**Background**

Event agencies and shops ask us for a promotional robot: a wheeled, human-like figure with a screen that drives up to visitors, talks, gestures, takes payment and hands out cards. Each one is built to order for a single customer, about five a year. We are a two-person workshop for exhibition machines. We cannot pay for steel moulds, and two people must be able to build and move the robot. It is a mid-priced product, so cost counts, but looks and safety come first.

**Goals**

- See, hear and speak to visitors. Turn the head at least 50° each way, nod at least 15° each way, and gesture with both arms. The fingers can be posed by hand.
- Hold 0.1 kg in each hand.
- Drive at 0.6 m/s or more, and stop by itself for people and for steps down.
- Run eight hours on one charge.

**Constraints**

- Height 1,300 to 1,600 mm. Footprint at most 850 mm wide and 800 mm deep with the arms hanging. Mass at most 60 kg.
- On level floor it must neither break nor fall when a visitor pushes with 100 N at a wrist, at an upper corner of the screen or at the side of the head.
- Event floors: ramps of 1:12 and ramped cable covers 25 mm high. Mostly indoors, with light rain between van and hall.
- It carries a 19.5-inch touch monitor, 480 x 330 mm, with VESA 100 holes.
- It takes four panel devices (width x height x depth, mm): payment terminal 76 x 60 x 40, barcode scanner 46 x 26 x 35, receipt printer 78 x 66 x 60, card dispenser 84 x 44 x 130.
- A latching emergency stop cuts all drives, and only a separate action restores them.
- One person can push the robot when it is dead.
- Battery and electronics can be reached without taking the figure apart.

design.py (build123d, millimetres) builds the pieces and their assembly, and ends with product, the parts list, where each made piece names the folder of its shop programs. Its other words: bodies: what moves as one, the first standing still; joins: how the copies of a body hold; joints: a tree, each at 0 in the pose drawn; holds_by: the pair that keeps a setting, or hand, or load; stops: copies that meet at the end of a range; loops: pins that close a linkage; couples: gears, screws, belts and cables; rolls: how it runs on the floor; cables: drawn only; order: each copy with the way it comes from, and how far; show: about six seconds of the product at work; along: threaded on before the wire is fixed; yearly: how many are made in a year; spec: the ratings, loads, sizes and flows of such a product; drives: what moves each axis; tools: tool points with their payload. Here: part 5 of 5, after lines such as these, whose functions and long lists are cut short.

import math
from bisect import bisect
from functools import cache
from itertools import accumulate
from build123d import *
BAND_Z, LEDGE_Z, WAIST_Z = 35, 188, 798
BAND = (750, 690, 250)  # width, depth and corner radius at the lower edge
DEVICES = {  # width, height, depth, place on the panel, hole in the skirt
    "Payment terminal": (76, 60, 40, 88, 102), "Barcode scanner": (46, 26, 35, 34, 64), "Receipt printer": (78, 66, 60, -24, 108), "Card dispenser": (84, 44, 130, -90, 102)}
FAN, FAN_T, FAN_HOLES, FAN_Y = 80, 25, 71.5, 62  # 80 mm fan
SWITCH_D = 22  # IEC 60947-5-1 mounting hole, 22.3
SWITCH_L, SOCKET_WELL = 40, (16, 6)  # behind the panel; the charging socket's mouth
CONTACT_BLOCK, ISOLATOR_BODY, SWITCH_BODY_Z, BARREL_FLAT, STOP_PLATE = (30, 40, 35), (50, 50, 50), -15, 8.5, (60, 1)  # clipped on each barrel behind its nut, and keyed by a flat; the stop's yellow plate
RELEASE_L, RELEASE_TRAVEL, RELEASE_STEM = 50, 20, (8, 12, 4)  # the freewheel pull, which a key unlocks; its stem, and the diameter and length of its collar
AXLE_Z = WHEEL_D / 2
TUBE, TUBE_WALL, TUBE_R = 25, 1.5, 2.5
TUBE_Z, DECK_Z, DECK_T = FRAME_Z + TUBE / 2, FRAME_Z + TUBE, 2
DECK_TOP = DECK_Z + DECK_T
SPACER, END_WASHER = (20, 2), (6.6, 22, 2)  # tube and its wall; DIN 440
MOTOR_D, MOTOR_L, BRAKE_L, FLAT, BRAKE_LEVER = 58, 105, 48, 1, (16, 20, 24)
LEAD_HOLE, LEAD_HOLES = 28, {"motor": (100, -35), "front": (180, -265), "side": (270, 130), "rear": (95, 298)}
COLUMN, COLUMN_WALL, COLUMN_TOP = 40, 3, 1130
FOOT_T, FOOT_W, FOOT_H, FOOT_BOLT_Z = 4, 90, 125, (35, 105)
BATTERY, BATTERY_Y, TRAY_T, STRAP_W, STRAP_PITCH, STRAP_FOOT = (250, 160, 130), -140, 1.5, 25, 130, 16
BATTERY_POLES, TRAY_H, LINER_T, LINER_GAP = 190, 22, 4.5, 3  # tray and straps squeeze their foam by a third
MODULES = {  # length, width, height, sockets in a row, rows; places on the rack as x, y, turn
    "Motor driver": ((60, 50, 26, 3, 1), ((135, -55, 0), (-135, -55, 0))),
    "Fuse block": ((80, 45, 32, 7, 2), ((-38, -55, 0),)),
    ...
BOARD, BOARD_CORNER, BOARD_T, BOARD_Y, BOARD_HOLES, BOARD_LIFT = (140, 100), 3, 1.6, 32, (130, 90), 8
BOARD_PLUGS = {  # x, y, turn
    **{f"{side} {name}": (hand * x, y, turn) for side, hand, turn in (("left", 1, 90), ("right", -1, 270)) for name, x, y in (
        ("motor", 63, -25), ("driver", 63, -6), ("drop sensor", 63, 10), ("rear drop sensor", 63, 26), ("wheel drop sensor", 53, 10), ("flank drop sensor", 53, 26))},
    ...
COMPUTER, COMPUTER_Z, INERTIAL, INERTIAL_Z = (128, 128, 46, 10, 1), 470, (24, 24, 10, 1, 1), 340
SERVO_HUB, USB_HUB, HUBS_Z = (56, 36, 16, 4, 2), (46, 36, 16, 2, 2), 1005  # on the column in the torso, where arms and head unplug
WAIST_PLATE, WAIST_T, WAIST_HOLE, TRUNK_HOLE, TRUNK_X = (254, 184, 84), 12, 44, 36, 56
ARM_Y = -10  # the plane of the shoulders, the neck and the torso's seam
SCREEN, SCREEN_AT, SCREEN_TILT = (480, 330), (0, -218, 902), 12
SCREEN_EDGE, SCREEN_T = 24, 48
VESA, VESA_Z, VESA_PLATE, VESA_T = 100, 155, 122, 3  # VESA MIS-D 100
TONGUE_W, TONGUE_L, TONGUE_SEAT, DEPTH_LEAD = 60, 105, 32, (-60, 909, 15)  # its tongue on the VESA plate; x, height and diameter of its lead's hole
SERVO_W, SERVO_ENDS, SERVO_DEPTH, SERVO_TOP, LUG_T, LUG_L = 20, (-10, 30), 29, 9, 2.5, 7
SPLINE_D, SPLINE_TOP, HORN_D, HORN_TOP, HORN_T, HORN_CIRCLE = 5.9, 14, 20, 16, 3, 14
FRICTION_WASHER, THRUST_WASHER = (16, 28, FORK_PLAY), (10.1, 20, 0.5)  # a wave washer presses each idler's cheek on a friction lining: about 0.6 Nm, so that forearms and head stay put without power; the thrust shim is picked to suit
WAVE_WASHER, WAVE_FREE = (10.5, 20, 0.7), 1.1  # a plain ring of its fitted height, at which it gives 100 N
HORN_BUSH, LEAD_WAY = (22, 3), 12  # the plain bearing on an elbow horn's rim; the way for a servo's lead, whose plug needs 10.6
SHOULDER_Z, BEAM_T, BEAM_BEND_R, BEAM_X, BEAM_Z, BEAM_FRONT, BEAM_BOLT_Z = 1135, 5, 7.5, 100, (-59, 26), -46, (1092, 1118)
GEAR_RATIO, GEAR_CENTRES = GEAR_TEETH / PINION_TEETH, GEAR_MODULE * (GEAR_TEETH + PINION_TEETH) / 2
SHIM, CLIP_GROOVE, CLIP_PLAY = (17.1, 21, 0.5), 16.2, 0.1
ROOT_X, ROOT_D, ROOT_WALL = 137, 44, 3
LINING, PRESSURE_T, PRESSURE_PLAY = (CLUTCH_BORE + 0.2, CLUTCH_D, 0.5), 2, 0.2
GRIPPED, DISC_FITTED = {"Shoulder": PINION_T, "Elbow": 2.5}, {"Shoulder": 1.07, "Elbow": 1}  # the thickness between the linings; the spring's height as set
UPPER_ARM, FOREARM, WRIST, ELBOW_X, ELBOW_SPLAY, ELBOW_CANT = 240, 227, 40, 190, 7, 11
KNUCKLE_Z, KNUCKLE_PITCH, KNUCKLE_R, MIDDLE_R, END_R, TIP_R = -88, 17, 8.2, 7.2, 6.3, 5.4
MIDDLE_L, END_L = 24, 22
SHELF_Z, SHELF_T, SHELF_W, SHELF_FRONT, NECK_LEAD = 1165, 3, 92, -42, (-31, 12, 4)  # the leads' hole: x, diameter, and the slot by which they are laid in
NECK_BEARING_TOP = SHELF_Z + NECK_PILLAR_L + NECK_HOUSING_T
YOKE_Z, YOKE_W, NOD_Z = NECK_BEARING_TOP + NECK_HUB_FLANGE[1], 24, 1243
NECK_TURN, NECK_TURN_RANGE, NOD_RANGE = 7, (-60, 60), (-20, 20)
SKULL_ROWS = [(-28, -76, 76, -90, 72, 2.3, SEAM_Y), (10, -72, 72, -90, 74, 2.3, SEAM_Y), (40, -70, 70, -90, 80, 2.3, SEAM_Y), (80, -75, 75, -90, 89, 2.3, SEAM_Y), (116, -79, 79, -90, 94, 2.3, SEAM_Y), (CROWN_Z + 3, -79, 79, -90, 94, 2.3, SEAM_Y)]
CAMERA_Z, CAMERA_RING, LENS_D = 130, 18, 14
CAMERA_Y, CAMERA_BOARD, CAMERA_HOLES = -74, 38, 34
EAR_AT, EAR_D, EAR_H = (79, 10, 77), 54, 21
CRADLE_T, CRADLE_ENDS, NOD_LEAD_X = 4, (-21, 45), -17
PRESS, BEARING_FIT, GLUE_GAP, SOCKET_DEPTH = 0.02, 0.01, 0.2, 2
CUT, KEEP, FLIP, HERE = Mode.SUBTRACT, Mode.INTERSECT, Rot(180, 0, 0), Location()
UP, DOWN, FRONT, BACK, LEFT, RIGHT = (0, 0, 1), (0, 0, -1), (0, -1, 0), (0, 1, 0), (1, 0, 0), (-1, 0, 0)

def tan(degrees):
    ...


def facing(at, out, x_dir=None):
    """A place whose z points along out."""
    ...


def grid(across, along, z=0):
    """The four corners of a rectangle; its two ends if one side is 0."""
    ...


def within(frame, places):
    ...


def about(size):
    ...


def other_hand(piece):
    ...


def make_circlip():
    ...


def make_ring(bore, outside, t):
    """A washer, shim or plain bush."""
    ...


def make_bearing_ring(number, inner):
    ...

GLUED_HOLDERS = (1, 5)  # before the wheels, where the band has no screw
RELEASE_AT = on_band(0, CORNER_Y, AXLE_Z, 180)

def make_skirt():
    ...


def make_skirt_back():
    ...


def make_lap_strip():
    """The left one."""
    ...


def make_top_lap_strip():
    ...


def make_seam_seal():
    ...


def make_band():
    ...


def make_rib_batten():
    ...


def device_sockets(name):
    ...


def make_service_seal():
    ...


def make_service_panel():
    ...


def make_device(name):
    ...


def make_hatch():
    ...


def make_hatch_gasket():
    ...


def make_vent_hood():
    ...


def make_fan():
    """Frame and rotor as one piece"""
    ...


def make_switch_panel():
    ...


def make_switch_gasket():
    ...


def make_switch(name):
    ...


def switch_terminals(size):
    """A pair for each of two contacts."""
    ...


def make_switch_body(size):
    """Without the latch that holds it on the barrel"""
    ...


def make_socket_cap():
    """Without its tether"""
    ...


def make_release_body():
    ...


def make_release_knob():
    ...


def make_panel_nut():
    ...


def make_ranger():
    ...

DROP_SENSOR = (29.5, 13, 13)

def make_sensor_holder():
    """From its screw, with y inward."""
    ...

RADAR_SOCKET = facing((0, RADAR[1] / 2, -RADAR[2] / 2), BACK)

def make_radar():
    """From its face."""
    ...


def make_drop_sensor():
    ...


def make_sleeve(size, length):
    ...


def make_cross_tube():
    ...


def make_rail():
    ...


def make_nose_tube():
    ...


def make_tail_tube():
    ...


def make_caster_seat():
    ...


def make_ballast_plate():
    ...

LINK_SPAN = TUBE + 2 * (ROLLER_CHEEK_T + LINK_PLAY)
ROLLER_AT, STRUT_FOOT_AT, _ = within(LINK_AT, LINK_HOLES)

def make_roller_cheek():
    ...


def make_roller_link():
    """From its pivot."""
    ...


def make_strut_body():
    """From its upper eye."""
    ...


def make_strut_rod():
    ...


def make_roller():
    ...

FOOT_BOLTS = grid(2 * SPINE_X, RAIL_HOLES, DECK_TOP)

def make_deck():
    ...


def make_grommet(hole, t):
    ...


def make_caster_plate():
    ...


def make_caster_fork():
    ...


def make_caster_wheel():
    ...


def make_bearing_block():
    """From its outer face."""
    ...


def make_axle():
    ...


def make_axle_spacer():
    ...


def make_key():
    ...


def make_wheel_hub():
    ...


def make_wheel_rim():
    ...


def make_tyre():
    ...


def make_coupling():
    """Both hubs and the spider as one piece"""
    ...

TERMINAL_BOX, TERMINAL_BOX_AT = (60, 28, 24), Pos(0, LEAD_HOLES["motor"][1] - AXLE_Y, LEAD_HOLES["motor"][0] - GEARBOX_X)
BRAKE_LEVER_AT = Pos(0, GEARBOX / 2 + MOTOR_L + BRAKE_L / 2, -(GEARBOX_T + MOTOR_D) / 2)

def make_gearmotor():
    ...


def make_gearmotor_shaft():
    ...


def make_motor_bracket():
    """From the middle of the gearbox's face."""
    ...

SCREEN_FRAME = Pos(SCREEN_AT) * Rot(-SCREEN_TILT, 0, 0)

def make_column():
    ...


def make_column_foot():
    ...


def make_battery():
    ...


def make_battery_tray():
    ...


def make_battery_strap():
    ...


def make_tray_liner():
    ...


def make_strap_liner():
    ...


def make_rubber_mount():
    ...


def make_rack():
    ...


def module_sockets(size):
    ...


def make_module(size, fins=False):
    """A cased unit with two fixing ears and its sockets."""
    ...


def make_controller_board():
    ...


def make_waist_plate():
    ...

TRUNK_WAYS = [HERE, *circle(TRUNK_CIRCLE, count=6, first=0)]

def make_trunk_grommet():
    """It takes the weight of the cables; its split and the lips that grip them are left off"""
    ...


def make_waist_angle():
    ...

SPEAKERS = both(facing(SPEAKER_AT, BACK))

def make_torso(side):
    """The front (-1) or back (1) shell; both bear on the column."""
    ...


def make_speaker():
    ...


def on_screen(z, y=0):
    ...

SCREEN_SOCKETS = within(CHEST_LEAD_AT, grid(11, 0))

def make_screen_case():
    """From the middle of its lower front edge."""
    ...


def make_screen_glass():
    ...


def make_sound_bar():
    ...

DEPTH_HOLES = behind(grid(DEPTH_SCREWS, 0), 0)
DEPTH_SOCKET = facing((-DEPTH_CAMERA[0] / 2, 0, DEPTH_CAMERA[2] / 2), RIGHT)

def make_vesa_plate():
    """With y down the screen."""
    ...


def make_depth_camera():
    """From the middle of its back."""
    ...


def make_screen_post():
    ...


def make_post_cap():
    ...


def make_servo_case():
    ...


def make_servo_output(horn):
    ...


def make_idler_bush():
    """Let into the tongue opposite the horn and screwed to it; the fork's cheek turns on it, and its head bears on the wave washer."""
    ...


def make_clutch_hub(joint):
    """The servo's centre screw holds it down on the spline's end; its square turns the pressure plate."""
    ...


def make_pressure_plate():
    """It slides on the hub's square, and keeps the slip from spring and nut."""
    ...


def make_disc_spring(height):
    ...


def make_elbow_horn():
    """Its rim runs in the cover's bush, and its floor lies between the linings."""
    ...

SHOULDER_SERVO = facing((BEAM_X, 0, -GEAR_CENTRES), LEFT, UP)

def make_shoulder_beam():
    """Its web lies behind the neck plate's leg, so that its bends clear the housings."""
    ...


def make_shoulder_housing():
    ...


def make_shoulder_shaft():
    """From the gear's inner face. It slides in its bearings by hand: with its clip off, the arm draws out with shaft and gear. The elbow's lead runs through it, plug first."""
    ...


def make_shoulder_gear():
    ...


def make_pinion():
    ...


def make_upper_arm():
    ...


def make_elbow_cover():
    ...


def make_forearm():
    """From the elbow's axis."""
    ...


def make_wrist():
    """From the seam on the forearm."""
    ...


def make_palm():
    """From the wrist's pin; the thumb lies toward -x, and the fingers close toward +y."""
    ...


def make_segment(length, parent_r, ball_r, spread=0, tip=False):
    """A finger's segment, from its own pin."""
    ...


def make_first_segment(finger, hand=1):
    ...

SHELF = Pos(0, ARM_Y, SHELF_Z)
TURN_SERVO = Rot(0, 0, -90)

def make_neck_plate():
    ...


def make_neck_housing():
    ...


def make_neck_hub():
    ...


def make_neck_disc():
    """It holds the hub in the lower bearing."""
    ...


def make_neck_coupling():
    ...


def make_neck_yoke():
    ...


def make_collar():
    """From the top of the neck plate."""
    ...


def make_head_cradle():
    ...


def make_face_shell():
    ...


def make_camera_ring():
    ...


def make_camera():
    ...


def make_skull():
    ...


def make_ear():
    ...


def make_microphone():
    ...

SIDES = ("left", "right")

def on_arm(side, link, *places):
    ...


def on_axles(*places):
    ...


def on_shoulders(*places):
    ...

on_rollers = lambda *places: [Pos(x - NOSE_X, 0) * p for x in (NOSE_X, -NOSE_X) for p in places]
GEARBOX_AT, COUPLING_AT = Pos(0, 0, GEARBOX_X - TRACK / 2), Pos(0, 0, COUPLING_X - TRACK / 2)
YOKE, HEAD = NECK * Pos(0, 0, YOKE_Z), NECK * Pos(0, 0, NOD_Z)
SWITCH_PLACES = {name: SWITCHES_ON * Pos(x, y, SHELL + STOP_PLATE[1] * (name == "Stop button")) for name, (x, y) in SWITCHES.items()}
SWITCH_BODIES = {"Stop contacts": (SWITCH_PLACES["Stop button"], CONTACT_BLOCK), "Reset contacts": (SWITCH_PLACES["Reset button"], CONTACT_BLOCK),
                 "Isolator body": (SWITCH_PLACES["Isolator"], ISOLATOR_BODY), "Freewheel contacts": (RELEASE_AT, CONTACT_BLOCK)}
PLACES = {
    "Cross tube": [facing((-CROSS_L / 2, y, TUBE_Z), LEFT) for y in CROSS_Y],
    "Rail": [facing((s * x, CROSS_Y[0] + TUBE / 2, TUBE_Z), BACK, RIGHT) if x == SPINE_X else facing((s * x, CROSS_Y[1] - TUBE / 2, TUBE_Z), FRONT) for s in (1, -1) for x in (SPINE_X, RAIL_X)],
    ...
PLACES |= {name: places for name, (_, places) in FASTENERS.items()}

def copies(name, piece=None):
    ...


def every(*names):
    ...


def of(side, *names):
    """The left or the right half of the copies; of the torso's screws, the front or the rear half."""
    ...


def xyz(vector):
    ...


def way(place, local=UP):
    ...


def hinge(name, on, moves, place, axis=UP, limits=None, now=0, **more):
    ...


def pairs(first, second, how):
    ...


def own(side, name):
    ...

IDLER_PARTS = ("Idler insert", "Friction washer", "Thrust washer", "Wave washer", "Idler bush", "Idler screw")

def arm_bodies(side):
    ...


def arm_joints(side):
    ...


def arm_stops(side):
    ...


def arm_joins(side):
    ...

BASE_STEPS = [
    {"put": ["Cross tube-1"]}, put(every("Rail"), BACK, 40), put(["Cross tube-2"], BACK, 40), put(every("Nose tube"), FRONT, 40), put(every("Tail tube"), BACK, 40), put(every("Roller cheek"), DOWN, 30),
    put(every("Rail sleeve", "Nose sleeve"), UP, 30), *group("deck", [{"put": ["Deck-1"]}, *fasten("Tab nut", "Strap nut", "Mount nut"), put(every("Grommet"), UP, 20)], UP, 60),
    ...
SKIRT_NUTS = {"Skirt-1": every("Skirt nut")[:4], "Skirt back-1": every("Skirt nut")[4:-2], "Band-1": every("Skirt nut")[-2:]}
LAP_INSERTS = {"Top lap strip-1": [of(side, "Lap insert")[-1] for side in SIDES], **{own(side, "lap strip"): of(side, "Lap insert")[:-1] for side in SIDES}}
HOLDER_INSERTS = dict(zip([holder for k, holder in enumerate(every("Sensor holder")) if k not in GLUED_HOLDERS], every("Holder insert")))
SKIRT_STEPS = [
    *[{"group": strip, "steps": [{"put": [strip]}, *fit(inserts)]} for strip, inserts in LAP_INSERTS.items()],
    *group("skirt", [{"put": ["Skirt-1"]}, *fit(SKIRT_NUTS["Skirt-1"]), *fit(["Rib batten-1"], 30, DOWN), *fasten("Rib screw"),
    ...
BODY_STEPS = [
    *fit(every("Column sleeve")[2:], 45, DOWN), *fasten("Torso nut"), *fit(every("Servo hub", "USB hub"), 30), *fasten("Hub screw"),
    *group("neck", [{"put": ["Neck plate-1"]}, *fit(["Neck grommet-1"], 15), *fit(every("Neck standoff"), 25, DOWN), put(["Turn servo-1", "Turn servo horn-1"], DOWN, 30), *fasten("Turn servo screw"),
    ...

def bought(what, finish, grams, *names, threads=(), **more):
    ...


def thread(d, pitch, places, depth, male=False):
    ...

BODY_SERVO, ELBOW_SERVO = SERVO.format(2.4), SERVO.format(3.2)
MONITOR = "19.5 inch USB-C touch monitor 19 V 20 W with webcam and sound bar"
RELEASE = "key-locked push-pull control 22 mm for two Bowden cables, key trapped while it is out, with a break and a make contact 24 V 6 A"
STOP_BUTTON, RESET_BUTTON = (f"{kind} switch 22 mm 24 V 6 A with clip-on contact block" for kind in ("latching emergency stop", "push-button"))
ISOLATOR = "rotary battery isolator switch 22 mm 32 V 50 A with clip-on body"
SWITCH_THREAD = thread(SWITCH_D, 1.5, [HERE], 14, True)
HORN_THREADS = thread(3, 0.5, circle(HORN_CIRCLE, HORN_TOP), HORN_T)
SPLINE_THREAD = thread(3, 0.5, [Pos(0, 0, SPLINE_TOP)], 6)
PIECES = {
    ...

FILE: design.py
    **bought("contactor 24 V 40 A with two auxiliary contacts and coil diode", "black plastic", 160, "Contactor"), **bought("DC-DC converter 24 V to 19 V 5 A", "aluminium", 220, "Computer converter"),
    **bought("DC-DC converter 24 V to 6 V 15 A", "aluminium", 220, "Servo converter"), **bought("DC-DC converter 24 V to 5 V 3 A", "aluminium", 50, "Logic converter"),
    **bought("USB audio amplifier 24 V 2 x 5 W", "aluminium", 50, "Amplifier"), **bought("fanless mini computer 19 V 20 W", "dark grey paint", 900, "Computer"),
    **bought("inertial sensor 5 V, I2C", "black plastic", 10, "Inertial unit"), **bought("ultrasonic range sensor 16 mm 5 V, I2C", "light grey plastic", 8, "Ranger"),
    **bought("servo bus hub 6 V 15 A, six fused ports", "black plastic", 40, "Servo hub"), **bought("powered USB 3 hub 5 V, two ports", "black plastic", 30, "USB hub"),
    **bought("stereo depth camera 90 x 25 x 25, 87 x 58 degrees, 5 V 3 W, USB", "dark grey paint", 75, "Depth camera", material="aluminium", threads=thread(3, 0.5, DEPTH_HOLES, 4)),
    **bought("infrared drop sensor 5 V GP2Y0A41", "black plastic", 4, "Drop sensor"), **bought("60 GHz radar range sensor 5 V, 0.03 to 2 m, I2C", "black plastic", 6, "Radar"),
    **bought("card payment terminal 24 V 3 W, USB, with gasketed bezel", "light grey plastic", 260, "Payment terminal"), **bought("barcode scanner 5 V 1 W, USB, with gasketed bezel", "light grey plastic", 60, "Barcode scanner"),
    **bought("panel receipt printer 58 mm 24 V, USB, with gasketed bezel", "light grey plastic", 280, "Receipt printer"), **bought("card dispenser 24 V, USB, with gasketed bezel", "light grey plastic", 750, "Card dispenser"),
    **bought("fan 80 x 25 24 V 2 W", "black plastic", 80, "Fan", material="PBT-GF30"),
    **bought(STOP_BUTTON, "red plastic", 35, "Stop button", threads=SWITCH_THREAD), **bought(RESET_BUTTON, "blue plastic", 20, "Reset button", threads=SWITCH_THREAD), **bought(ISOLATOR, "black plastic", 30, "Isolator", threads=SWITCH_THREAD),
    **bought(STOP_BUTTON, "black plastic", 30, "Stop contacts"), **bought(RESET_BUTTON, "black plastic", 30, "Reset contacts"), **bought(ISOLATOR, "black plastic", 130, "Isolator body"),
    **bought("yellow plate 60 mm for a 22 mm stop", "yellow plastic", 3, "Stop plate", material="PVC"),
    **bought("touch-proof charging socket 22 mm 30 V 10 A, female, with a break contact", "chrome", 30, "Charging socket", threads=SWITCH_THREAD), **bought("sealing cap for a 16 mm socket", "black rubber", 3, "Socket cap", material="rubber"),
    **bought(RELEASE, "chrome", 70, "Freewheel pull", material="steel", threads=SWITCH_THREAD), **bought(RELEASE, "black plastic", 25, "Freewheel knob", "Freewheel contacts"),
    **bought("lock nut M22x1.5", "chrome", 6, "Panel nut", material="brass", threads=thread(SWITCH_D, 1.5, [Pos(0, 0, 5)], 5)),
    **bought("loudspeaker 46 mm 4 ohm 5 W", "black plastic", 55, "Speaker"), **bought("electret microphone 10 mm", "aluminium", 2, "Microphone"), **bought("USB board camera 38 x 38 5 V with M12 lens and an input for an electret microphone", "black plastic", 20, "Camera"),
    **bought(MONITOR, "#232326 plastic", 2400, "Screen case", threads=thread(4, 0.7, within(on_screen(VESA_Z, SCREEN_T), grid(VESA, VESA)), 10)),
    **bought(MONITOR, "#0e0f11 plastic", 1100, "Screen glass"), **bought(MONITOR, "#606064 plastic", 100, "Sound bar"),
    **bought(BODY_SERVO, "black plastic", 60, "Shoulder servo", "Turn servo", "Nod servo"), **bought(ELBOW_SERVO, "black plastic", 68, "Elbow servo"),
    **bought(BODY_SERVO, "aluminium", 6, "Turn servo horn", "Nod servo horn", material="aluminium", threads=HORN_THREADS),
    **bought(BODY_SERVO, "steel", 3, "Shoulder servo spline", material="steel", threads=SPLINE_THREAD), **bought(ELBOW_SERVO, "steel", 3, "Elbow servo spline", material="steel", threads=SPLINE_THREAD),
}

# ======================================================================== cables
def lead(d, colour, *corners):
    """A cable through corners, each rounded to four diameters; a corner is a point on the frame, or a body and a point."""
    bodies, points = zip(*[c if isinstance(c[0], str) else ("frame", c) for c in map(tuple, corners)])
    legs = [Vector(b) - Vector(a) for a, b in zip(points, points[1:])]
    wanted = [0, *(4 * d * tan(a.get_angle(b) / 2) for a, b in zip(legs, legs[1:])), 0]
    room = [1, *(leg.length / (a + b + 1) for leg, a, b in zip(legs, wanted, wanted[1:])), 1]
    through = []
    for k, (on, point) in enumerate(zip(bodies, points)):
        back = wanted[k] * min(1, *room[k:k + 2])
        ends = [(sign, legs[j].normalized()) for sign, j in ((-1, k - 1), (1, k)) if 0 <= j < len(legs)]
        through += [[on, xyz(Vector(point) + heading * sign * back), xyz(heading)] for sign, heading in ends[:1 + (back > 0.1)]]
    return {"d": d, "finish": f"{colour} rubber", "through": through}


def spot(place, x=0, y=0, z=0):
    return (place * Pos(x, y, z)).position


def out_of(place, length):
    """A socket, and the corner straight before it."""
    return [place.position, spot(place, z=length)]


def into(place, length):
    return out_of(place, length)[::-1]


def rising(place, z):
    """A socket that looks up, and the corner above it at a height."""
    return out_of(place, z - place.position.Z)


def falling(place, z):
    return rising(place, z)[::-1]


def bridge(d, colour, start, end, z):
    return lead(d, colour, *rising(start, z), *falling(end, z))


def socket(name, number, copy=0):
    size = MODULES[name][0] if name in MODULES else {"Computer": COMPUTER, "Inertial unit": INERTIAL, "Servo hub": SERVO_HUB, "USB hub": USB_HUB}[name]
    return PLACES[name][copy] * module_sockets(size)[number] * Pos(0, 0, -SOCKET_DEPTH)


def plug(name):
    return PLACES["Controller board"][0] * Pos(*BOARD_PLUGS[name][:2], BOARD_T)


def trunk(side, slot, *heights):
    """Corners on one of the seven ways up each side of the column."""
    x, y, _ = TRUNK_WAYS[slot].position
    return [((TRUNK_X + x) * (1, -1)[SIDES.index(side)], y, z) for z in heights]


def down_from_hub(side, slot, hub, number, *heights, aside=0):
    """From a socket of the hub on that side, down the trunk."""
    at = socket(hub, number) * Pos(aside, 0)
    (corner,) = trunk(side, slot, WAIST_Z + 100)
    return [*out_of(at, abs(corner[0] - at.position.X)), corner, *trunk(side, slot, *heights)]


def to_servo_hub(side, number, x):
    """From above, at that distance from the column's middle; the right side's leads come round behind the column."""
    at = socket("Servo hub", number)
    _, y, z = at.position
    return [(x, y, HUBS_Z + 50), *into(at, x - at.position.X)] if side == "left" else [(-x, 10, HUBS_Z + 50), (-x, 42, z), (52, 42, z), *into(at, 52 - at.position.X)]


def down_to_computer(side, slot, number, reach):
    x, y, _ = spot(socket("Computer", number), z=reach)
    return [*trunk(side, slot, 700), (x + (60 if side == "left" else -20), y - 15, 620), (x, y, 570), *into(socket("Computer", number), reach)]


def terminal(name, number, copy=0):
    """0 and 2 are the lower pair, 1 and 3 the upper; the charging socket has three in a row."""
    if name == "Charging socket":
        return SWITCH_PLACES[name] * Pos(5 * (number - 1), 0, SOCKET_DEPTH - SWITCH_L) * FLIP
    return PLACES[name][copy] * switch_terminals(SWITCH_BODIES[name][1])[number] * Pos(0, 0, -SOCKET_DEPTH)


def behind_switch(name, number, z, aside=0):
    """Down past the isolator and the computer."""
    start, corner = out_of(terminal(name, number) * Pos(aside, 0), 20)
    x = math.copysign(max(abs(corner.X), 34), corner.X)
    return [start, corner, *[(x, corner.Y, 590)] * (name != "Isolator body"), (x, 140, 500), (x, 140, z)]


def from_freewheel(number, side, z):
    """Up through the deck, behind the electronics."""
    start, corner = out_of(terminal("Freewheel contacts", number), 16)
    x, y = (1, -1)[SIDES.index(side)] * (LEAD_HOLES["rear"][0] - 4), LEAD_HOLES["rear"][1] - 3 * (number % 2) - 1
    return [start, corner, (x, y, corner.Z), (x, y, DECK_TOP + 14), (x, y - 34, DECK_TOP + 45), (x, y - 40, z)]


def device_leads(name, k):
    """USB from the computer; but for the scanner, 24 V from the fuse block."""
    data, supply = (PLACES[name][0] * p * Pos(0, 0, -SOCKET_DEPTH) for p in device_sockets(name)[::-1])
    port = socket("Computer", 6 - k)
    usb = lead(3.5, "grey", *out_of(data, 20), (125, spot(port, z=52).Y, port.position.Z), *into(port, 52))
    fuse = socket("Fuse block", 5 - k + (k > 0))
    return [usb] + [lead(4, "black", *out_of(supply, 24 + 6 * k), (110 - 7 * k, 30, 372 - 14 * k), *falling(fuse, 372 - 14 * k))] * (name != "Barcode scanner")


def side_leads(side):
    """What reaches one wheel drive, the sensors of that side, and its arm."""
    n = SIDES.index(side)
    hand = (1, -1)[n]
    at = lambda x, y, z: Vector(hand * x, y, z)
    motor, front, flank, rear = (at(*spot_, 0) for spot_ in LEAD_HOLES.values())
    power, signal = (Pos(motor + Vector(0, y, AXLE_Z + TERMINAL_BOX[0] / 2 - SOCKET_DEPTH)) for y in about(11))
    up = lambda hole, x, y, *heights: [hole + at(x, y, z) for z in heights]
    driver = lambda number: socket("Motor driver", (number, 2 - number)[n], n)
    ranger = lambda k: PLACES["Ranger"][k] * Pos(0, 0, -20) * FLIP
    radar = lambda k: PLACES["Radar"][2 * n + k] * RADAR_SOCKET * Pos(0, 0, -SOCKET_DEPTH)
    eye = lambda k, end: out_of(PLACES["Drop sensor"][4 * n + k] * facing((hand * end * DROP_SENSOR[0] / 2, 0, 8), (hand * end, 0, 0)), 14)
    from_front = lambda x, y, name, z: [*up(front, x, y, 110, 200), at(hand * front.X + x, 40, 200), at(162 + x, 90, z), *falling(plug(f"{side} {name}"), z)]
    from_flank = lambda x, y, name, z: [*up(flank, x, y, 110, z), *falling(plug(f"{side} {name}"), z)]
    from_rear = lambda x, name, z: [*up(rear, x, 6, 105, DECK_TOP + 14), *up(rear, x, -24, DECK_TOP + 45, z), *falling(plug(f"{side} {name}"), z)]
    lever = on_axles(GEARBOX_AT * Rot(0, 0, -90) * BRAKE_LEVER_AT * facing((0, BRAKE_LEVER[1] / 2, -BRAKE_LEVER[2] / 4), BACK))[n]
    arm = lambda link, *place: (f"{side} upper arm", on_arm(side, link, Pos(*place))[0].position)
    shoulder = [on_shoulders(SHOULDER_SERVO * Pos(0, SERVO_ENDS[1] + y, -24))[n].position for y in (0, 14)]
    return [
        lead(6, "black", *rising(socket("Contactor", (3, 0)[n]), 260), *[(-40, 70, 260)] * n, *falling(driver(0), 260)),
        bridge(5, "black", driver(2), power, 250),
        bridge(4, "grey", signal, plug(f"{side} motor"), 272),
        bridge(3, "grey", driver(1), plug(f"{side} driver"), 262),
        lead(3, "grey", *eye(0, -1), *from_front(-4, -3, "drop sensor", 270)),
        lead(3, "grey", *eye(1, -1), eye(1, -1)[1] + at(-8, 8, 45), *from_front(4, -3, "wheel drop sensor", 276)),
        lead(3, "grey", *out_of(radar(0), 16), at(140, -322, 128), *from_front(0, 4, "radar", 282)),
        lead(3, "grey", *out_of(radar(1), 16), at(350, -130, 128), at(335, -30, 120), *from_flank(0, -4, "corner radar", 266)),
        lead(3, "grey", *eye(2, -1), *from_flank(4, 2, "flank drop sensor", 260)),
        lead(3, "grey", *eye(3, 1), *from_rear(-3, "rear drop sensor", 238)),
        lead(3, "grey", *out_of(ranger(2 * n), 16), *from_flank(-4, 2, "ranger", 254)),
        lead(3, "grey", ranger(2 * n + 1).position, *from_rear(3, "rear ranger", 246)),
        lead(5, "black", *out_of(RELEASE_AT * Pos(-hand * 4, 0, -RELEASE_L) * FLIP, 120), *into(lever, 50)),  # Bowden cable
        lead(3, "black", *shoulder, at(68, -40, 1060), *to_servo_hub(side, (5, 1)[n], 72)),
        lead(3, "black", arm("elbow", -12, 0, SERVO_ENDS[1]), arm("elbow", -12, 0, 80), arm("upper arm", ROOT_X + 30, 0, 0), arm("upper arm", BEAM_X, 0, 0),
             at(38, ARM_Y, SHOULDER_Z), at(38, ARM_Y, 1095), *to_servo_hub(side, (6, 2)[n], 60)),
        lead(3, "black", *out_of(SPEAKERS[n] * Pos(0, 0, 22), 20), *trunk(side, 6, WAIST_Z + 80, 315), at(TRUNK_X, 62, 304), *falling(socket("Amplifier", 2 * n), 300 + 6 * n)),
    ]


def through_neck(y, *corners):
    """From inside the head, with slack, down past the yoke and through the neck plate."""
    return [*[("head", spot(HEAD, *c)) for c in corners], (-35.5, ARM_Y + y, YOKE_Z + 12), (-35, ARM_Y + y, SHELF_Z + 24),
            *[(NECK_LEAD[0], ARM_Y + y, z) for z in (SHELF_Z + 10, SHELF_Z - 16)], (NECK_LEAD[0], ARM_Y + 7 * y, 1100)]


FAN_LEAD = PLACES["Fan"][0] * facing((-20, -FAN / 2, 6), FRONT)
BATTERY_MINUS, BATTERY_PLUS, CHARGING_PORT = within(PLACES["Battery"][0] * Pos(0, 0, BATTERY[2] + 8), grid(BATTERY_POLES, 0) + [HERE])

# Rails
#   24 V, 30 A   battery (25.6 V, 30 Ah, BMS and main fuse) -> isolator -> fuse block; two single 6 mm2 cores. All 24 V units take 20 to 30 V
#                the charging socket goes to the pack's fused port, whose diode keeps it dead
#   24 V, 20 A   fuse block -> the contactor's main contact -> both motor drivers and the servo converter
#   24 V, 2 A    fuse block -> its first auxiliary contact -> the board's brake circuit (0.75 A fuse on the board); coasting motors can't feed this
#   24 V, 2 A    fuse block -> the freewheel pull's break contact -> both stop buttons -> the charging socket's break contact -> reset button, bridged by the second auxiliary contact -> the contactor's coil:
#                the pull, either stop button or a charger's plug cuts all drives and the brakes' supply, and nothing is driven again until the reset button is pressed
#   19 V, 5 A    computer converter (5 A fuse) -> computer and screen, which stay on after a stop
#   6 V, 15 A    servo converter -> servo hub, two single 2.5 mm2 cores -> six servos, a fuse each; a servo that is held or hot switches itself off
#   5 V, 3 A     logic converter (2 A fuse) -> USB hub and board -> controller, encoders, radars, rangers, drop sensors and inertial unit
#   24 V, 2-5 A  a fuse each for amplifier, fan, payment terminal, printer and card dispenser
# Drives and inputs; the leads of battery, servo supply, stop circuit, freewheel pull and fan are single cores, all others have their cores under one sheath
#   wheel motors (8 A peak): each its H-bridge, 2 x 1.5 mm2; PWM, direction and enable from the board's "driver" plugs
#     the drivers' current limit keeps acceleration to 2.1 m/s2; a wheel that stalls against something is cut off, and so are both after 200 ms without word from the computer
#   wheel encoders (25 kHz, on two of the controller's timers) and brakes (0.25 A): six cores to the board's "motor" plugs; one MOSFET with a diode releases both brakes
#   the freewheel pull lifts both brakes by their hand levers, so that one person can push a dead robot. Only its key frees it, and the key stays trapped while it is out;
#     its make contact tells the board's "freewheel" plug. Motors and encoders stay coupled, and each driver shorts a motor that rolls faster than a walk
#   shoulder, elbow, turn and nod servos: three cores to the servo hub, and one data line from there to the board's "servo bus" plug, on a UART of its own;
#     each reports its angle, so it starts from where it lies, and gives way to a hand at its torque limit
#     a shove slips an arm's clutches and shifts its zero: after an overload, or if its rest pose is off at switch-on, that arm stays off until it has been held straight against the shoulder's forward stop, and both angles stored
#   four radars, four rangers and the inertial unit: I2C plugs, an address each; eight drop sensors: analogue plugs; the contactor is read from the 24 V plug
#   the radars guard the ground from the band's front and corners outward; the controller stops on them without the computer
#   the depth camera sees people, obstacles and steps over the robot's whole width, from 0.1 to 3 m before the band
#   two drop sensors look at the floor 160 before each tyre, in its track and outside it; 40 ms and braking at 2.1 m/s2 take 145 from 0.7 m/s
#   on a slope the inertial unit holds it to 0.5 m/s, and it stops in 120 down 5 degrees; it reverses at 0.3 m/s, and stops in 50 or less
#   microphone: the camera's input; both cameras: the USB hub; hub, amplifier, service devices and the board: USB to the computer
# screen, touch and webcam; speakers: the amplifier; fan: its fuse
CABLES = [
    lead(5, "red", *behind_switch("Isolator body", 0, 385), (BATTERY_POLES / 2, 80, 385), *falling(BATTERY_PLUS, 385)),
    lead(5, "red", *behind_switch("Isolator body", 2, 330), *falling(socket("Fuse block", 12), 280)),
    bridge(5, "black", BATTERY_MINUS, socket("Fuse block", 0), 345),
    lead(5, "black", *behind_switch("Charging socket", 1, 365), (34, 80, 365), (34, -60, 365), *falling(CHARGING_PORT, 365)),
    bridge(7, "black", socket("Fuse block", 13), socket("Contactor", 5), 268),
    bridge(3, "red", socket("Fuse block", 6), socket("Contactor", 1), 246),
    lead(3, "yellow", *from_freewheel(3, "right", 270), *falling(socket("Fuse block", 10), 270)),
    lead(3, "yellow", *from_freewheel(1, "left", 290), *behind_switch("Stop contacts", 0, 330)[::-1]),
    *[lead(1.6, "grey", *from_freewheel(number, side, 254), *falling(plug("freewheel") * Pos(x, 0), 254)) for number, side, x in ((0, "left", 0), (2, "right", -2.5))],
    lead(3, "yellow", *out_of(terminal("Stop contacts", 2), 20), (-38, 40, 668), (-38, -40, 668), *into(terminal("Stop contacts", 0, 1), 20)),  # past the column to the front button
    lead(3, "yellow", *out_of(terminal("Stop contacts", 2, 1), 20), (-30, -40, 650), (-30, 40, 650), (-5, 94, 655), *into(terminal("Charging socket", 0), 31)),
    lead(3, "yellow", *out_of(terminal("Charging socket", 2), 26), *into(terminal("Reset contacts", 0) * Pos(-1.5, 0), 20)),  # in a twin ferrule with the lead to the holding contact
    lead(3, "yellow", *behind_switch("Reset contacts", 0, 330, aside=1.5), *falling(socket("Contactor", 6), 284)),
    lead(3, "yellow", *behind_switch("Reset contacts", 2, 330), *falling(socket("Contactor", 2), 276)),
    bridge(6, "black", socket("Contactor", 7), socket("Servo converter", 0), 254),
    bridge(4, "black", socket("Contactor", 4), plug("24 V"), 246),
    bridge(5, "black", socket("Fuse block", 7), socket("Computer converter", 2), 240),
    bridge(4, "black", socket("Fuse block", 1), socket("Logic converter", 2), 284),
    bridge(4, "black", socket("Fuse block", 2), socket("Amplifier", 3), 298),
    *[lead(1.6, colour, *out_of(FAN_LEAD * Pos(x, 0), 30), *falling(socket("Fuse block", 8) * Pos(x, 0), 310)) for colour, x in (("red", 1), ("black", -1))],
    bridge(3, "green", socket("Fuse block", 9), FOOT_BOLTS[1] * Pos(0, 0, FOOT_T + 8), 250),  # ties the chassis to the minus bus
    *[lead(3.6, colour, *down_from_hub("left", slot, "Servo hub", 0, 365 - x, aside=x), *falling(socket("Servo converter", 1) * Pos(-x, 0), 310 - x)) for colour, slot, x in (("red", 0, 2), ("black", 3, -2))],
    lead(3, "grey", *down_from_hub("left", 5, "Servo hub", 4, 350), *falling(plug("servo bus"), 305)),
    bridge(4, "black", socket("Logic converter", 0), plug("5 V"), 234),
    lead(3, "black", *down_from_hub("right", 3, "USB hub", 2, 380), *falling(socket("Logic converter", 1), 310)),
    lead(4, "grey", *down_from_hub("right", 2, "USB hub", 3), *down_to_computer("right", 2, 9, 22)),
    lead(4, "black", *out_of(socket("Computer", 2), 36), (-90, 130, 380), *falling(socket("Computer converter", 1), 320)),
    lead(3.5, "grey", *out_of(socket("Computer", 0), 18), (-32, 84, 385), *falling(plug("USB"), 345)),
    lead(3.5, "grey", *out_of(socket("Computer", 1), 27), (60, 110, 400), *falling(socket("Amplifier", 1), 330)),
    lead(3, "grey", *out_of(socket("Inertial unit", 0), 30), (8, 120, 345), *falling(plug("inertial unit"), 322)),
    *[cable for k, name in enumerate(DEVICES) for cable in device_leads(name, k)],
    *side_leads("left"), *side_leads("right"),
    lead(4, "black", *out_of(SCREEN_SOCKETS[1] * Pos(0, 0, -SOCKET_DEPTH), 105), *trunk("left", 1, WAIST_Z + 100, 392), (70, 90, 392), (20, 175, 372), *falling(socket("Computer converter", 0), 355)),
    lead(5, "black", *out_of(SCREEN_SOCKETS[0] * Pos(0, 0, -SOCKET_DEPTH), 130), *trunk("left", 2, WAIST_Z + 100), *down_to_computer("left", 2, 7, 38)),
    lead(4, "grey", *out_of(PLACES["Depth camera"][0] * DEPTH_SOCKET * Pos(0, 0, -SOCKET_DEPTH), 17), (DEPTH_LEAD[0], -70, DEPTH_LEAD[1]), (-44, -32, 935), (-52, -28, 975), *into(socket("USB hub", 0), 18)),
    lead(3, "black", *[spot(SHELF * TURN_SERVO, 0, SERVO_ENDS[1] + y, -24) for y in (0, 13)], (43, -34, 1135), (43, -34, 1095), *to_servo_hub("left", 7, 49)),
    lead(3, "black", *through_neck(2, (NOD_LEAD_X, 0, SERVO_ENDS[1]), (NOD_LEAD_X, 0, 64), (-42, 4, 64), (-42, 4, 35)), *to_servo_hub("right", 3, 48)),
    lead(3, "black", *through_neck(-2, (0, CAMERA_Y + 6, CAMERA_Z + 13), (0, -30, CAMERA_Z + 13), (-42, -2, 110), (-42, -2, 35)), (-50, -20, HUBS_Z + 50), *into(socket("USB hub", 1), 16)),
    lead(3, "black", *[("head", spot(HEAD, *c)) for c in (EAR_AT, (50, *EAR_AT[1:]), (30, 10, CAMERA_Z - 12.5), (0, -30, CAMERA_Z - 12.5), (0, CAMERA_Y + 6, CAMERA_Z - 12.5))]),
]

if __name__ == "__main__":
    assembly = Compound(children=[
        *copies("Cross tube", make_cross_tube()),  # Cross tube
        *copies("Rail", make_rail()),  # Rail
        *copies("Nose tube", make_nose_tube()),  # Nose tube
        *copies("Tail tube", make_tail_tube()),  # Tail tube
        *copies("Roller cheek", make_roller_cheek()),  # Roller cheek
        *copies("Tip roller", make_roller()),  # Tip roller
        *copies("Roller link", make_roller_link()),  # Roller link
        *copies("Link sleeve", make_sleeve(8, LINK_SPAN)),  # Link sleeve
        *copies("Roller strut", make_strut_body()),  # Roller strut
        *copies("Roller strut rod", make_strut_rod()),  # Roller strut rod
        *copies("Strut sleeve", make_sleeve(8, TUBE)),  # Strut sleeve
        *copies("Caster seat", make_caster_seat()),  # Caster seat
        *copies("Ballast plate", make_ballast_plate()),  # Ballast plate
        *copies("Deck", make_deck()),  # Deck
        *copies("Grommet", make_grommet(LEAD_HOLE, DECK_T)),  # Grommet
        *copies("Rail sleeve", make_sleeve(8, TUBE - TUBE_WALL)),  # Rail sleeve
        *copies("Nose sleeve", make_sleeve(6, TUBE - TUBE_WALL)),  # Nose sleeve
        *copies("Foot sleeve", make_sleeve(8, COLUMN - COLUMN_WALL)),  # Foot sleeve
        *copies("Column sleeve", make_sleeve(6, COLUMN - COLUMN_WALL)),  # Column sleeve
        *copies("Caster plate", make_caster_plate()),  # Caster plate
        *copies("Caster fork", make_caster_fork()),  # Caster fork
        *copies("Caster wheel", make_caster_wheel()),  # Caster wheel
        *copies("Axle", make_axle()),  # Axle
        *copies("Axle key", make_key()),  # Axle key
        *copies("Axle spacer", make_axle_spacer()),  # Axle spacer
        *copies("Axle washer", make_ring(*END_WASHER)),  # Axle washer
        *copies("Wheel hub", make_wheel_hub()),  # Wheel hub
        *copies("Wheel rim", make_wheel_rim()),  # Wheel rim
        *copies("Tyre", make_tyre()),  # Tyre
        *copies("Bearing block", make_bearing_block()),  # Bearing block
        *copies("Bearing washer", make_ring(*END_WASHER)),  # Bearing washer
        *copies("Axle bearing inner ring", make_bearing_ring("6202", True)),  # Axle bearing inner ring
        *copies("Axle bearing outer ring", make_bearing_ring("6202", False)),  # Axle bearing outer ring
        *copies("Jaw coupling", make_coupling()),  # Jaw coupling
        *copies("Gearmotor", make_gearmotor()),  # Gearmotor
        *copies("Gearmotor shaft", make_gearmotor_shaft()),  # Gearmotor shaft
        *copies("Motor bracket", make_motor_bracket()),  # Motor bracket
        *copies("Column", make_column()),  # Column
        *copies("Column foot", make_column_foot()),  # Column foot
        *copies("Battery tray", make_battery_tray()),  # Battery tray
        *copies("Tray liner", make_tray_liner()),  # Tray liner
        *copies("Battery", make_battery()),  # Battery
        *copies("Battery strap", make_battery_strap()),  # Battery strap
        *copies("Strap liner", make_strap_liner()),  # Strap liner
        *copies("Rubber mount", make_rubber_mount()),  # Rubber mount
        *copies("Electronics tray", make_rack()),  # Electronics tray
        *copies("Motor driver", make_module(MODULES["Motor driver"][0], True)),  # Motor driver
        *copies("Fuse block", make_module(MODULES["Fuse block"][0])),  # Fuse block
        *copies("Contactor", make_module(MODULES["Contactor"][0])),  # Contactor
        *copies("Computer converter", make_module(MODULES["Computer converter"][0], True)),  # Computer converter
        *copies("Servo converter", make_module(MODULES["Servo converter"][0], True)),  # Servo converter
        *copies("Logic converter", make_module(MODULES["Logic converter"][0], True)),  # Logic converter
        *copies("Amplifier", make_module(MODULES["Amplifier"][0])),  # Amplifier
        *copies("Controller board", make_controller_board()),  # Controller board
        *copies("Computer", make_module(COMPUTER, True)),  # Computer
        *copies("Inertial unit", make_module(INERTIAL)),  # Inertial unit
        *copies("Servo hub", make_module(SERVO_HUB)),  # Servo hub
        *copies("USB hub", make_module(USB_HUB)),  # USB hub
        *copies("Waist angle", make_waist_angle()),  # Waist angle
        *copies("Waist plate", make_waist_plate()),  # Waist plate
        *copies("Trunk grommet", make_trunk_grommet()),  # Trunk grommet
        *copies("Band", make_band()),  # Band
        *copies("Skirt", make_skirt()),  # Skirt
        *copies("Left lap strip", make_lap_strip()),  # Left lap strip
        *copies("Right lap strip", other_hand(make_lap_strip())),  # Right lap strip
        *copies("Top lap strip", make_top_lap_strip()),  # Top lap strip
        *copies("Seam seal", make_seam_seal()),  # Seam seal
        *copies("Skirt back", make_skirt_back()),  # Skirt back
        *copies("Rib batten", make_rib_batten()),  # Rib batten
        *copies("Sensor holder", make_sensor_holder()),  # Sensor holder
        *copies("Ranger", make_ranger()),  # Ranger
        *copies("Radar", make_radar()),  # Radar
        *copies("Drop sensor", make_drop_sensor()),  # Drop sensor
        *copies("Freewheel pull", make_release_body()),  # Freewheel pull
        *copies("Freewheel knob", make_release_knob()),  # Freewheel knob
        *copies("Freewheel contacts", make_switch_body(CONTACT_BLOCK)),  # Freewheel contacts
        *copies("Service panel", make_service_panel()),  # Service panel
        *copies("Service seal", make_service_seal()),  # Service seal
        *copies("Payment terminal", make_device("Payment terminal")),  # Payment terminal
        *copies("Barcode scanner", make_device("Barcode scanner")),  # Barcode scanner
        *copies("Receipt printer", make_device("Receipt printer")),  # Receipt printer
        *copies("Card dispenser", make_device("Card dispenser")),  # Card dispenser
        *copies("Hatch", make_hatch()),  # Hatch
        *copies("Hatch gasket", make_hatch_gasket()),  # Hatch gasket
        *copies("Vent hood", make_vent_hood()),  # Vent hood
        *copies("Fan", make_fan()),  # Fan
        *copies("Switch panel", make_switch_panel()),  # Switch panel
        *copies("Switch gasket", make_switch_gasket()),  # Switch gasket
        *copies("Stop button", make_switch("Stop button")),  # Stop button
        *copies("Stop plate", make_ring(SWITCH_D + 0.3, *STOP_PLATE)),  # Stop plate
        *copies("Stop contacts", make_switch_body(CONTACT_BLOCK)),  # Stop contacts
        *copies("Reset button", make_switch("Reset button")),  # Reset button
        *copies("Reset contacts", make_switch_body(CONTACT_BLOCK)),  # Reset contacts
        *copies("Isolator", make_switch("Isolator")),  # Isolator
        *copies("Isolator body", make_switch_body(ISOLATOR_BODY)),  # Isolator body
        *copies("Charging socket", make_switch("Charging socket")),  # Charging socket
        *copies("Socket cap", make_socket_cap()),  # Socket cap
        *copies("Panel nut", make_panel_nut()),  # Panel nut
        *copies("Torso front", make_torso(-1)),  # Torso front
        *copies("Torso back", make_torso(1)),  # Torso back
        *copies("Speaker", make_speaker()),  # Speaker
        *copies("Screen case", make_screen_case()),  # Screen case
        *copies("Screen glass", make_screen_glass()),  # Screen glass
        *copies("Sound bar", make_sound_bar()),  # Sound bar
        *copies("VESA plate", make_vesa_plate()),  # VESA plate
        *copies("Depth camera", make_depth_camera()),  # Depth camera
        *copies("Screen post", make_screen_post()),  # Screen post
        *copies("Post cap", make_post_cap()),  # Post cap
        *copies("Shoulder beam", make_shoulder_beam()),  # Shoulder beam
        *copies("Shoulder housing", make_shoulder_housing()),  # Shoulder housing
        *copies("Shoulder bearing inner ring", make_bearing_ring("6903", True)),  # Shoulder bearing inner ring
        *copies("Shoulder bearing outer ring", make_bearing_ring("6903", False)),  # Shoulder bearing outer ring
        *copies("Shoulder servo", make_servo_case()),  # Shoulder servo
        *copies("Shoulder servo spline", make_servo_output(False)),  # Shoulder servo spline
        *copies("Pinion", make_pinion()),  # Pinion
        *copies("Shoulder clutch hub", make_clutch_hub("Shoulder")),  # Shoulder clutch hub
        *copies("Elbow clutch hub", make_clutch_hub("Elbow")),  # Elbow clutch hub
        *copies("Clutch lining", make_ring(*LINING)),  # Clutch lining
        *copies("Pressure plate", make_pressure_plate()),  # Pressure plate
        *copies("Shoulder clutch spring", make_disc_spring(DISC_FITTED["Shoulder"])),  # Shoulder clutch spring
        *copies("Elbow clutch spring", make_disc_spring(DISC_FITTED["Elbow"])),  # Elbow clutch spring
        *copies("Shoulder gear", make_shoulder_gear()),  # Shoulder gear
        *copies("Shoulder shaft", make_shoulder_shaft()),  # Shoulder shaft
        *copies("Shoulder shim", make_ring(*SHIM)),  # Shoulder shim
        *copies("Shoulder clip", make_circlip()),  # Shoulder clip
        *copies("Left upper arm", make_upper_arm()),  # Left upper arm
        *copies("Left elbow cover", make_elbow_cover()),  # Left elbow cover
        *copies("Left forearm", make_forearm()),  # Left forearm
        *copies("Left wrist", make_wrist()),  # Left wrist
        *copies("Left palm", make_palm()),  # Left palm
        *copies("Right upper arm", other_hand(make_upper_arm())),  # Right upper arm
        *copies("Right elbow cover", other_hand(make_elbow_cover())),  # Right elbow cover
        *copies("Right forearm", other_hand(make_forearm())),  # Right forearm
        *copies("Right wrist", other_hand(make_wrist())),  # Right wrist
        *copies("Right palm", other_hand(make_palm())),  # Right palm
        *copies("Elbow servo", make_servo_case()),  # Elbow servo
        *copies("Elbow servo spline", make_servo_output(False)),  # Elbow servo spline
        *copies("Elbow servo horn", make_elbow_horn()),  # Elbow servo horn
        *copies("Idler bush", make_idler_bush()),  # Idler bush
        *copies("Horn bush", make_ring(HORN_D + 0.06, HORN_BUSH[0] + 2 * PRESS, HORN_BUSH[1])),  # Horn bush
        *copies("Friction washer", make_ring(*FRICTION_WASHER)),  # Friction washer
        *copies("Thrust washer", make_ring(*THRUST_WASHER)),  # Thrust washer
        *copies("Wave washer", make_ring(*WAVE_WASHER)),  # Wave washer
        *copies("Long phalanx", make_first_segment("middle")),  # Long phalanx
        *copies("Skew phalanx A", make_first_segment("index")),  # Skew phalanx A
        *copies("Skew phalanx B", make_first_segment("ring")),  # Skew phalanx B
        *copies("Left short phalanx", make_first_segment("little")),  # Left short phalanx
        *copies("Right short phalanx", make_first_segment("little", -1)),  # Right short phalanx
        *copies("Middle phalanx", make_segment(MIDDLE_L, MIDDLE_R, END_R)),  # Middle phalanx
        *copies("Fingertip", make_segment(END_L, END_R, TIP_R, tip=True)),  # Fingertip
        *copies("Neck plate", make_neck_plate()),  # Neck plate
        *copies("Neck grommet", make_grommet(NECK_LEAD[1], SHELF_T)),  # Neck grommet
        *copies("Turn servo", make_servo_case()),  # Turn servo
        *copies("Turn servo horn", make_servo_output(True)),  # Turn servo horn
        *copies("Neck housing", make_neck_housing()),  # Neck housing
        *copies("Neck bearing inner ring", make_bearing_ring("6805", True)),  # Neck bearing inner ring
        *copies("Neck bearing outer ring", make_bearing_ring("6805", False)),  # Neck bearing outer ring
        *copies("Neck hub", make_neck_hub()),  # Neck hub
        *copies("Neck disc", make_neck_disc()),  # Neck disc
        *copies("Neck coupling", make_neck_coupling()),  # Neck coupling
        *copies("Neck yoke", make_neck_yoke()),  # Neck yoke
        *copies("Collar", make_collar()),  # Collar
        *copies("Head cradle", make_head_cradle()),  # Head cradle
        *copies("Nod servo", make_servo_case()),  # Nod servo
        *copies("Nod servo horn", make_servo_output(True)),  # Nod servo horn
        *copies("Face", make_face_shell()),  # Face
        *copies("Camera ring", make_camera_ring()),  # Camera ring
        *copies("Camera", make_camera()),  # Camera
        *copies("Skull", make_skull()),  # Skull
        *copies("Ear", make_ear()),  # Ear
        *copies("Microphone", make_microphone()),  # Microphone
        *copies("Tab nut"),  # Tab nut
        *copies("Strap nut"),  # Strap nut
        *copies("Mount nut"),  # Mount nut
        *copies("Bracket nut"),  # Bracket nut
        *copies("Deck bolt"),  # Deck bolt
        *copies("Deck nut"),  # Deck nut
        *copies("Caster bolt"),  # Caster bolt
        *copies("Roller bolt"),  # Roller bolt
        *copies("Roller nut"),  # Roller nut
        *copies("Strut bolt"),  # Strut bolt
        *copies("Strut nut"),  # Strut nut
        *copies("Bearing screw"),  # Bearing screw
        *copies("Axle screw"),  # Axle screw
        *copies("Wheel bolt"),  # Wheel bolt
        *copies("Coupling screw"),  # Coupling screw
        *copies("Gearbox screw"),  # Gearbox screw
        *copies("Block bolt"),  # Block bolt
        *copies("Motor bolt"),  # Motor bolt
        *copies("Foot bolt"),  # Foot bolt
        *copies("Foot nut"),  # Foot nut
        *copies("Column bolt"),  # Column bolt
        *copies("Column nut"),  # Column nut
        *copies("Strap screw"),  # Strap screw
        *copies("Tray screw"),  # Tray screw
        *copies("Module screw"),  # Module screw
        *copies("Computer screw"),  # Computer screw
        *copies("Hub screw"),  # Hub screw
        *copies("Board standoff"),  # Board standoff
        *copies("Board screw"),  # Board screw
        *copies("Angle bolt"),  # Angle bolt
        *copies("Angle nut"),  # Angle nut
        *copies("Waist plate screw"),  # Waist plate screw
        *copies("Skirt nut"),  # Skirt nut
        *copies("Lap insert"),  # Lap insert
        *copies("Back screw"),  # Back screw
        *copies("Rib screw"),  # Rib screw
        *copies("Band screw"),  # Band screw
        *copies("Waist screw"),  # Waist screw
        *copies("Holder insert"),  # Holder insert
        *copies("Holder screw"),  # Holder screw
        *copies("Drop sensor screw"),  # Drop sensor screw
        *copies("Service panel screw"),  # Service panel screw
        *copies("Hatch screw"),  # Hatch screw
        *copies("Switch panel screw"),  # Switch panel screw
        *copies("Device screw"),  # Device screw
        *copies("Fan screw"),  # Fan screw
        *copies("Fan nut"),  # Fan nut
        *copies("Beam bolt"),  # Beam bolt
        *copies("Beam nut"),  # Beam nut
        *copies("Housing screw"),  # Housing screw
        *copies("Stop screw"),  # Stop screw
        *copies("Shoulder servo screw"),  # Shoulder servo screw
        *copies("Clutch nut"),  # Clutch nut
        *copies("Pinion screw"),  # Pinion screw
        *copies("Arm insert"),  # Arm insert
        *copies("Gear screw"),  # Gear screw
        *copies("Elbow servo screw"),  # Elbow servo screw
        *copies("Cover screw"),  # Cover screw
        *copies("Elbow horn screw"),  # Elbow horn screw
        *copies("Idler insert"),  # Idler insert
        *copies("Idler screw"),  # Idler screw
        *copies("Wrist insert"),  # Wrist insert
        *copies("Wrist screw"),  # Wrist screw
        *copies("Wrist pin"),  # Wrist pin
        *copies("Knuckle pin"),  # Knuckle pin
        *copies("Middle pin"),  # Middle pin
        *copies("Tip pin"),  # Tip pin
        *copies("Neck standoff"),  # Neck standoff
        *copies("Turn servo screw"),  # Turn servo screw
        *copies("Neck housing screw"),  # Neck housing screw
        *copies("Collar screw"),  # Collar screw
        *copies("Horn pin screw"),  # Horn pin screw
        *copies("Neck disc screw"),  # Neck disc screw
        *copies("Yoke screw"),  # Yoke screw
        *copies("Nod servo screw"),  # Nod servo screw
        *copies("Nod horn screw"),  # Nod horn screw
        *copies("Head insert"),  # Head insert
        *copies("Head screw"),  # Head screw
        *copies("Camera screw"),  # Camera screw
        *copies("Ear screw"),  # Ear screw
        *copies("Skull screw"),  # Skull screw
        *copies("Speaker screw"),  # Speaker screw
        *copies("Torso nut"),  # Torso nut
        *copies("Torso screw"),  # Torso screw
        *copies("VESA screw"),  # VESA screw
        *copies("Depth camera screw"),  # Depth camera screw
        *copies("Post bolt"),  # Post bolt
    ])

product = {
    "name": "Promo robot with screen",
    "yearly": 5,
    "pieces": PIECES,
    "bodies": {
        "frame": ["Deck-1"],
        "freewheel": ["Freewheel knob-1"],
        "neck": every("Turn servo horn", "Horn pin screw", "Neck coupling", "Neck bearing inner ring", "Neck disc", "Neck disc screw", "Neck hub", "Neck yoke", "Yoke screw", "Nod servo horn", "Nod horn screw"),
        "head": every("Head cradle", "Nod servo", "Nod servo screw", "Face", "Head insert", "Head screw", "Camera ring", "Camera", "Camera screw", "Skull", "Skull screw", "Ear", "Ear screw", "Microphone") + [f"{name}-3" for name in IDLER_PARTS],
        **arm_bodies("left"), **arm_bodies("right"),
    },
    "joins": [
        *[[rail, cross, "weld"] for rail in every("Rail") for cross in every("Cross tube")],  # MIG
        *pairs(every("Nose tube"), ["Cross tube-1"], "weld"), *pairs(every("Tail tube"), ["Cross tube-2"], "weld"), *pairs(every("Post cap", "VESA plate"), ["Screen post-1"], "weld"),
        *pairs(every("Tab nut", "Strap nut", "Mount nut"), ["Deck-1"], "press"), *pairs(every("Torso nut"), ["Column-1"], "crimp"),
        *[[nut, shell, "press"] for shell, nuts in SKIRT_NUTS.items() for nut in nuts], *pairs(["Band-1", *LAP_INSERTS], ["Skirt-1"], "glue"),
        *pairs(list(LAP_INSERTS), ["Seam seal-1"], "glue"), ["Service seal-1", "Service panel-1", "glue"],
        *[[insert, strip, "press"] for strip, inserts in LAP_INSERTS.items() for insert in inserts], *pairs(every("Strap liner"), every("Battery strap"), "glue"),
        *pairs(every("Tray liner"), ["Battery tray-1"], "glue"), *pairs(every("Trunk grommet"), ["Waist plate-1"], "snap"),
        *pairs(every("Screen glass", "Sound bar"), ["Screen case-1"], "glue"),  # the monitor comes as one unit
        *pairs(every("Board standoff"), ["Electronics tray-1"], "press"), *pairs(every("Neck standoff"), ["Neck plate-1"], "press"),
        *pairs(every("Ranger", "Radar") + [every("Sensor holder")[k] for k in GLUED_HOLDERS], ["Band-1"], "glue"),
        *[[insert, holder, "press"] for holder, insert in HOLDER_INSERTS.items()], ["Vent hood-1", "Hatch-1", "glue"], ["Socket cap-1", "Charging socket-1", "press"],
        *pairs(every("Neck bearing outer ring"), ["Neck housing-1"], "press"), *pairs(every("Neck bearing inner ring"), ["Neck hub-1"], "glue"),  # retaining compound
        ["Idler insert-3", "Head cradle-1", "press"], ["Friction washer-3", "Head cradle-1", "glue"],
        *pairs(every("Head insert"), ["Face-1"], "press"), ["Camera ring-1", "Face-1", "glue"], ["Microphone-1", "Ear-1", "glue"], *arm_joins("left"), *arm_joins("right"),
    ],
    "joints": [
        {"name": "freewheel", "type": "slide", "on": "frame", "moves": "freewheel", "at": xyz(RELEASE_AT.position), "axis": way(RELEASE_AT), "range": [0, RELEASE_TRAVEL], "holds_by": ["Freewheel knob-1", "Freewheel pull-1"]},
        hinge("neck turn", "frame", "neck", Pos(0, ARM_Y, NECK_BEARING_TOP), UP, NECK_TURN_RANGE, NECK_TURN), hinge("neck nod", "neck", "head", HEAD, LEFT, NOD_RANGE),
        *arm_joints("left"), *arm_joints("right"),
    ],
    "stops": [*[{"joint": "freewheel", "at": end, "between": ["Freewheel knob-1", "Freewheel pull-1"]} for end in (0, RELEASE_TRAVEL)], *arm_stops("left"), *arm_stops("right")],
    "loops": [{"between": [f"{side} strut rod", f"{side} roller links"], "at": xyz(eye.position), "axis": list(LEFT)} for side, eye in zip(SIDES, on_rollers(STRUT_FOOT_AT))],
    "couples": [{"follows": f"{side} pinion", "drive": f"{side} shoulder", "ratio": -GEAR_RATIO, "between": of(side, "Pinion", "Shoulder gear")} for side in SIDES],

    "drives": [  # a servo's peak is its stall torque and its rating half of that; the servos' speeds are the controller's limits
        *[{"joint": f"{side} wheel", "by": of(side, "Gearmotor", "Gearmotor shaft"), "rated": 7, "peak": 12, "speed": 400, "brake": True} for side in SIDES],
        *[{"joint": f"{side} shoulder", "by": of(side, "Shoulder servo", "Shoulder servo spline"), "rated": 3.2, "peak": 6.5, "speed": 30} for side in SIDES],
        *[{"joint": f"{side} elbow", "by": of(side, "Elbow servo", "Elbow servo spline"), "rated": 1.6, "peak": 3.2, "speed": 45} for side in SIDES],
        {"joint": "neck turn", "by": ["Turn servo-1", "Turn servo horn-1"], "rated": 1.2, "peak": 2.4, "speed": 60},
        {"joint": "neck nod", "by": ["Nod servo-1", "Nod servo horn-1"], "rated": 1.2, "peak": 2.4, "speed": 45},
    ],
    "tools": [{"on": own(side, "palm"), "at": xyz(on_arm(side, "hand", Pos(0, 0, KNUCKLE_Z))[0].position), "payload_kg": 0.1} for side in SIDES],
    "rolls": {"along": list(FRONT), "wheels": [["left wheel", "Tyre-1"], ["right wheel", "Tyre-2"], ["left caster", "Caster wheel-1"], ["right caster", "Caster wheel-2"]]},
    "cables": CABLES,
    "order": BASE_STEPS + SKIRT_STEPS + BODY_STEPS,
    "show": [
        {"move": {"roll": 500, "left elbow": 25}, "seconds": 1.4},
        {"move": {"neck turn": 40, "left shoulder": -30, "left elbow": 82}, "seconds": 1.4},
        {"move": {"neck turn": -45, "right shoulder": 28, "right elbow": -58}, "seconds": 1.5},
        {"move": {"neck turn": 0, "neck nod": 16, "left shoulder": 0, "left elbow": 25}, "seconds": 1.3},
        {"move": {"neck nod": 0, "left elbow": 0, "right shoulder": 0, "right elbow": 0}, "seconds": 1.3},
    ],
    "spec": {"size": [BAND[0], BAND[1], NOD_Z + SKULL_ROWS[-1][0]], "grams": 57000, "volts": 24, "watts": 70, "run_hours": 8, "mates": [["VESA plate-1", "VESA 100"]],
             "loads": [  # a visitor tugs at a wrist, leans on the screen's corner and pushes the head
                 {"on": "Left forearm-1", "newtons": 100, "way": list(LEFT), "at": xyz(on_arm("left", "forearm", Pos(0, 0, 10 - FOREARM))[0].position)},
                 {"on": "Screen case-1", "newtons": 100, "way": list(BACK), "at": xyz(spot(SCREEN_FRAME, SCREEN[0] / 2 - 10, 0, SCREEN[1] - 10))},
                 {"on": "Skull-1", "newtons": 100, "way": list(RIGHT), "at": xyz(spot(HEAD, *EAR_AT))}]},
}
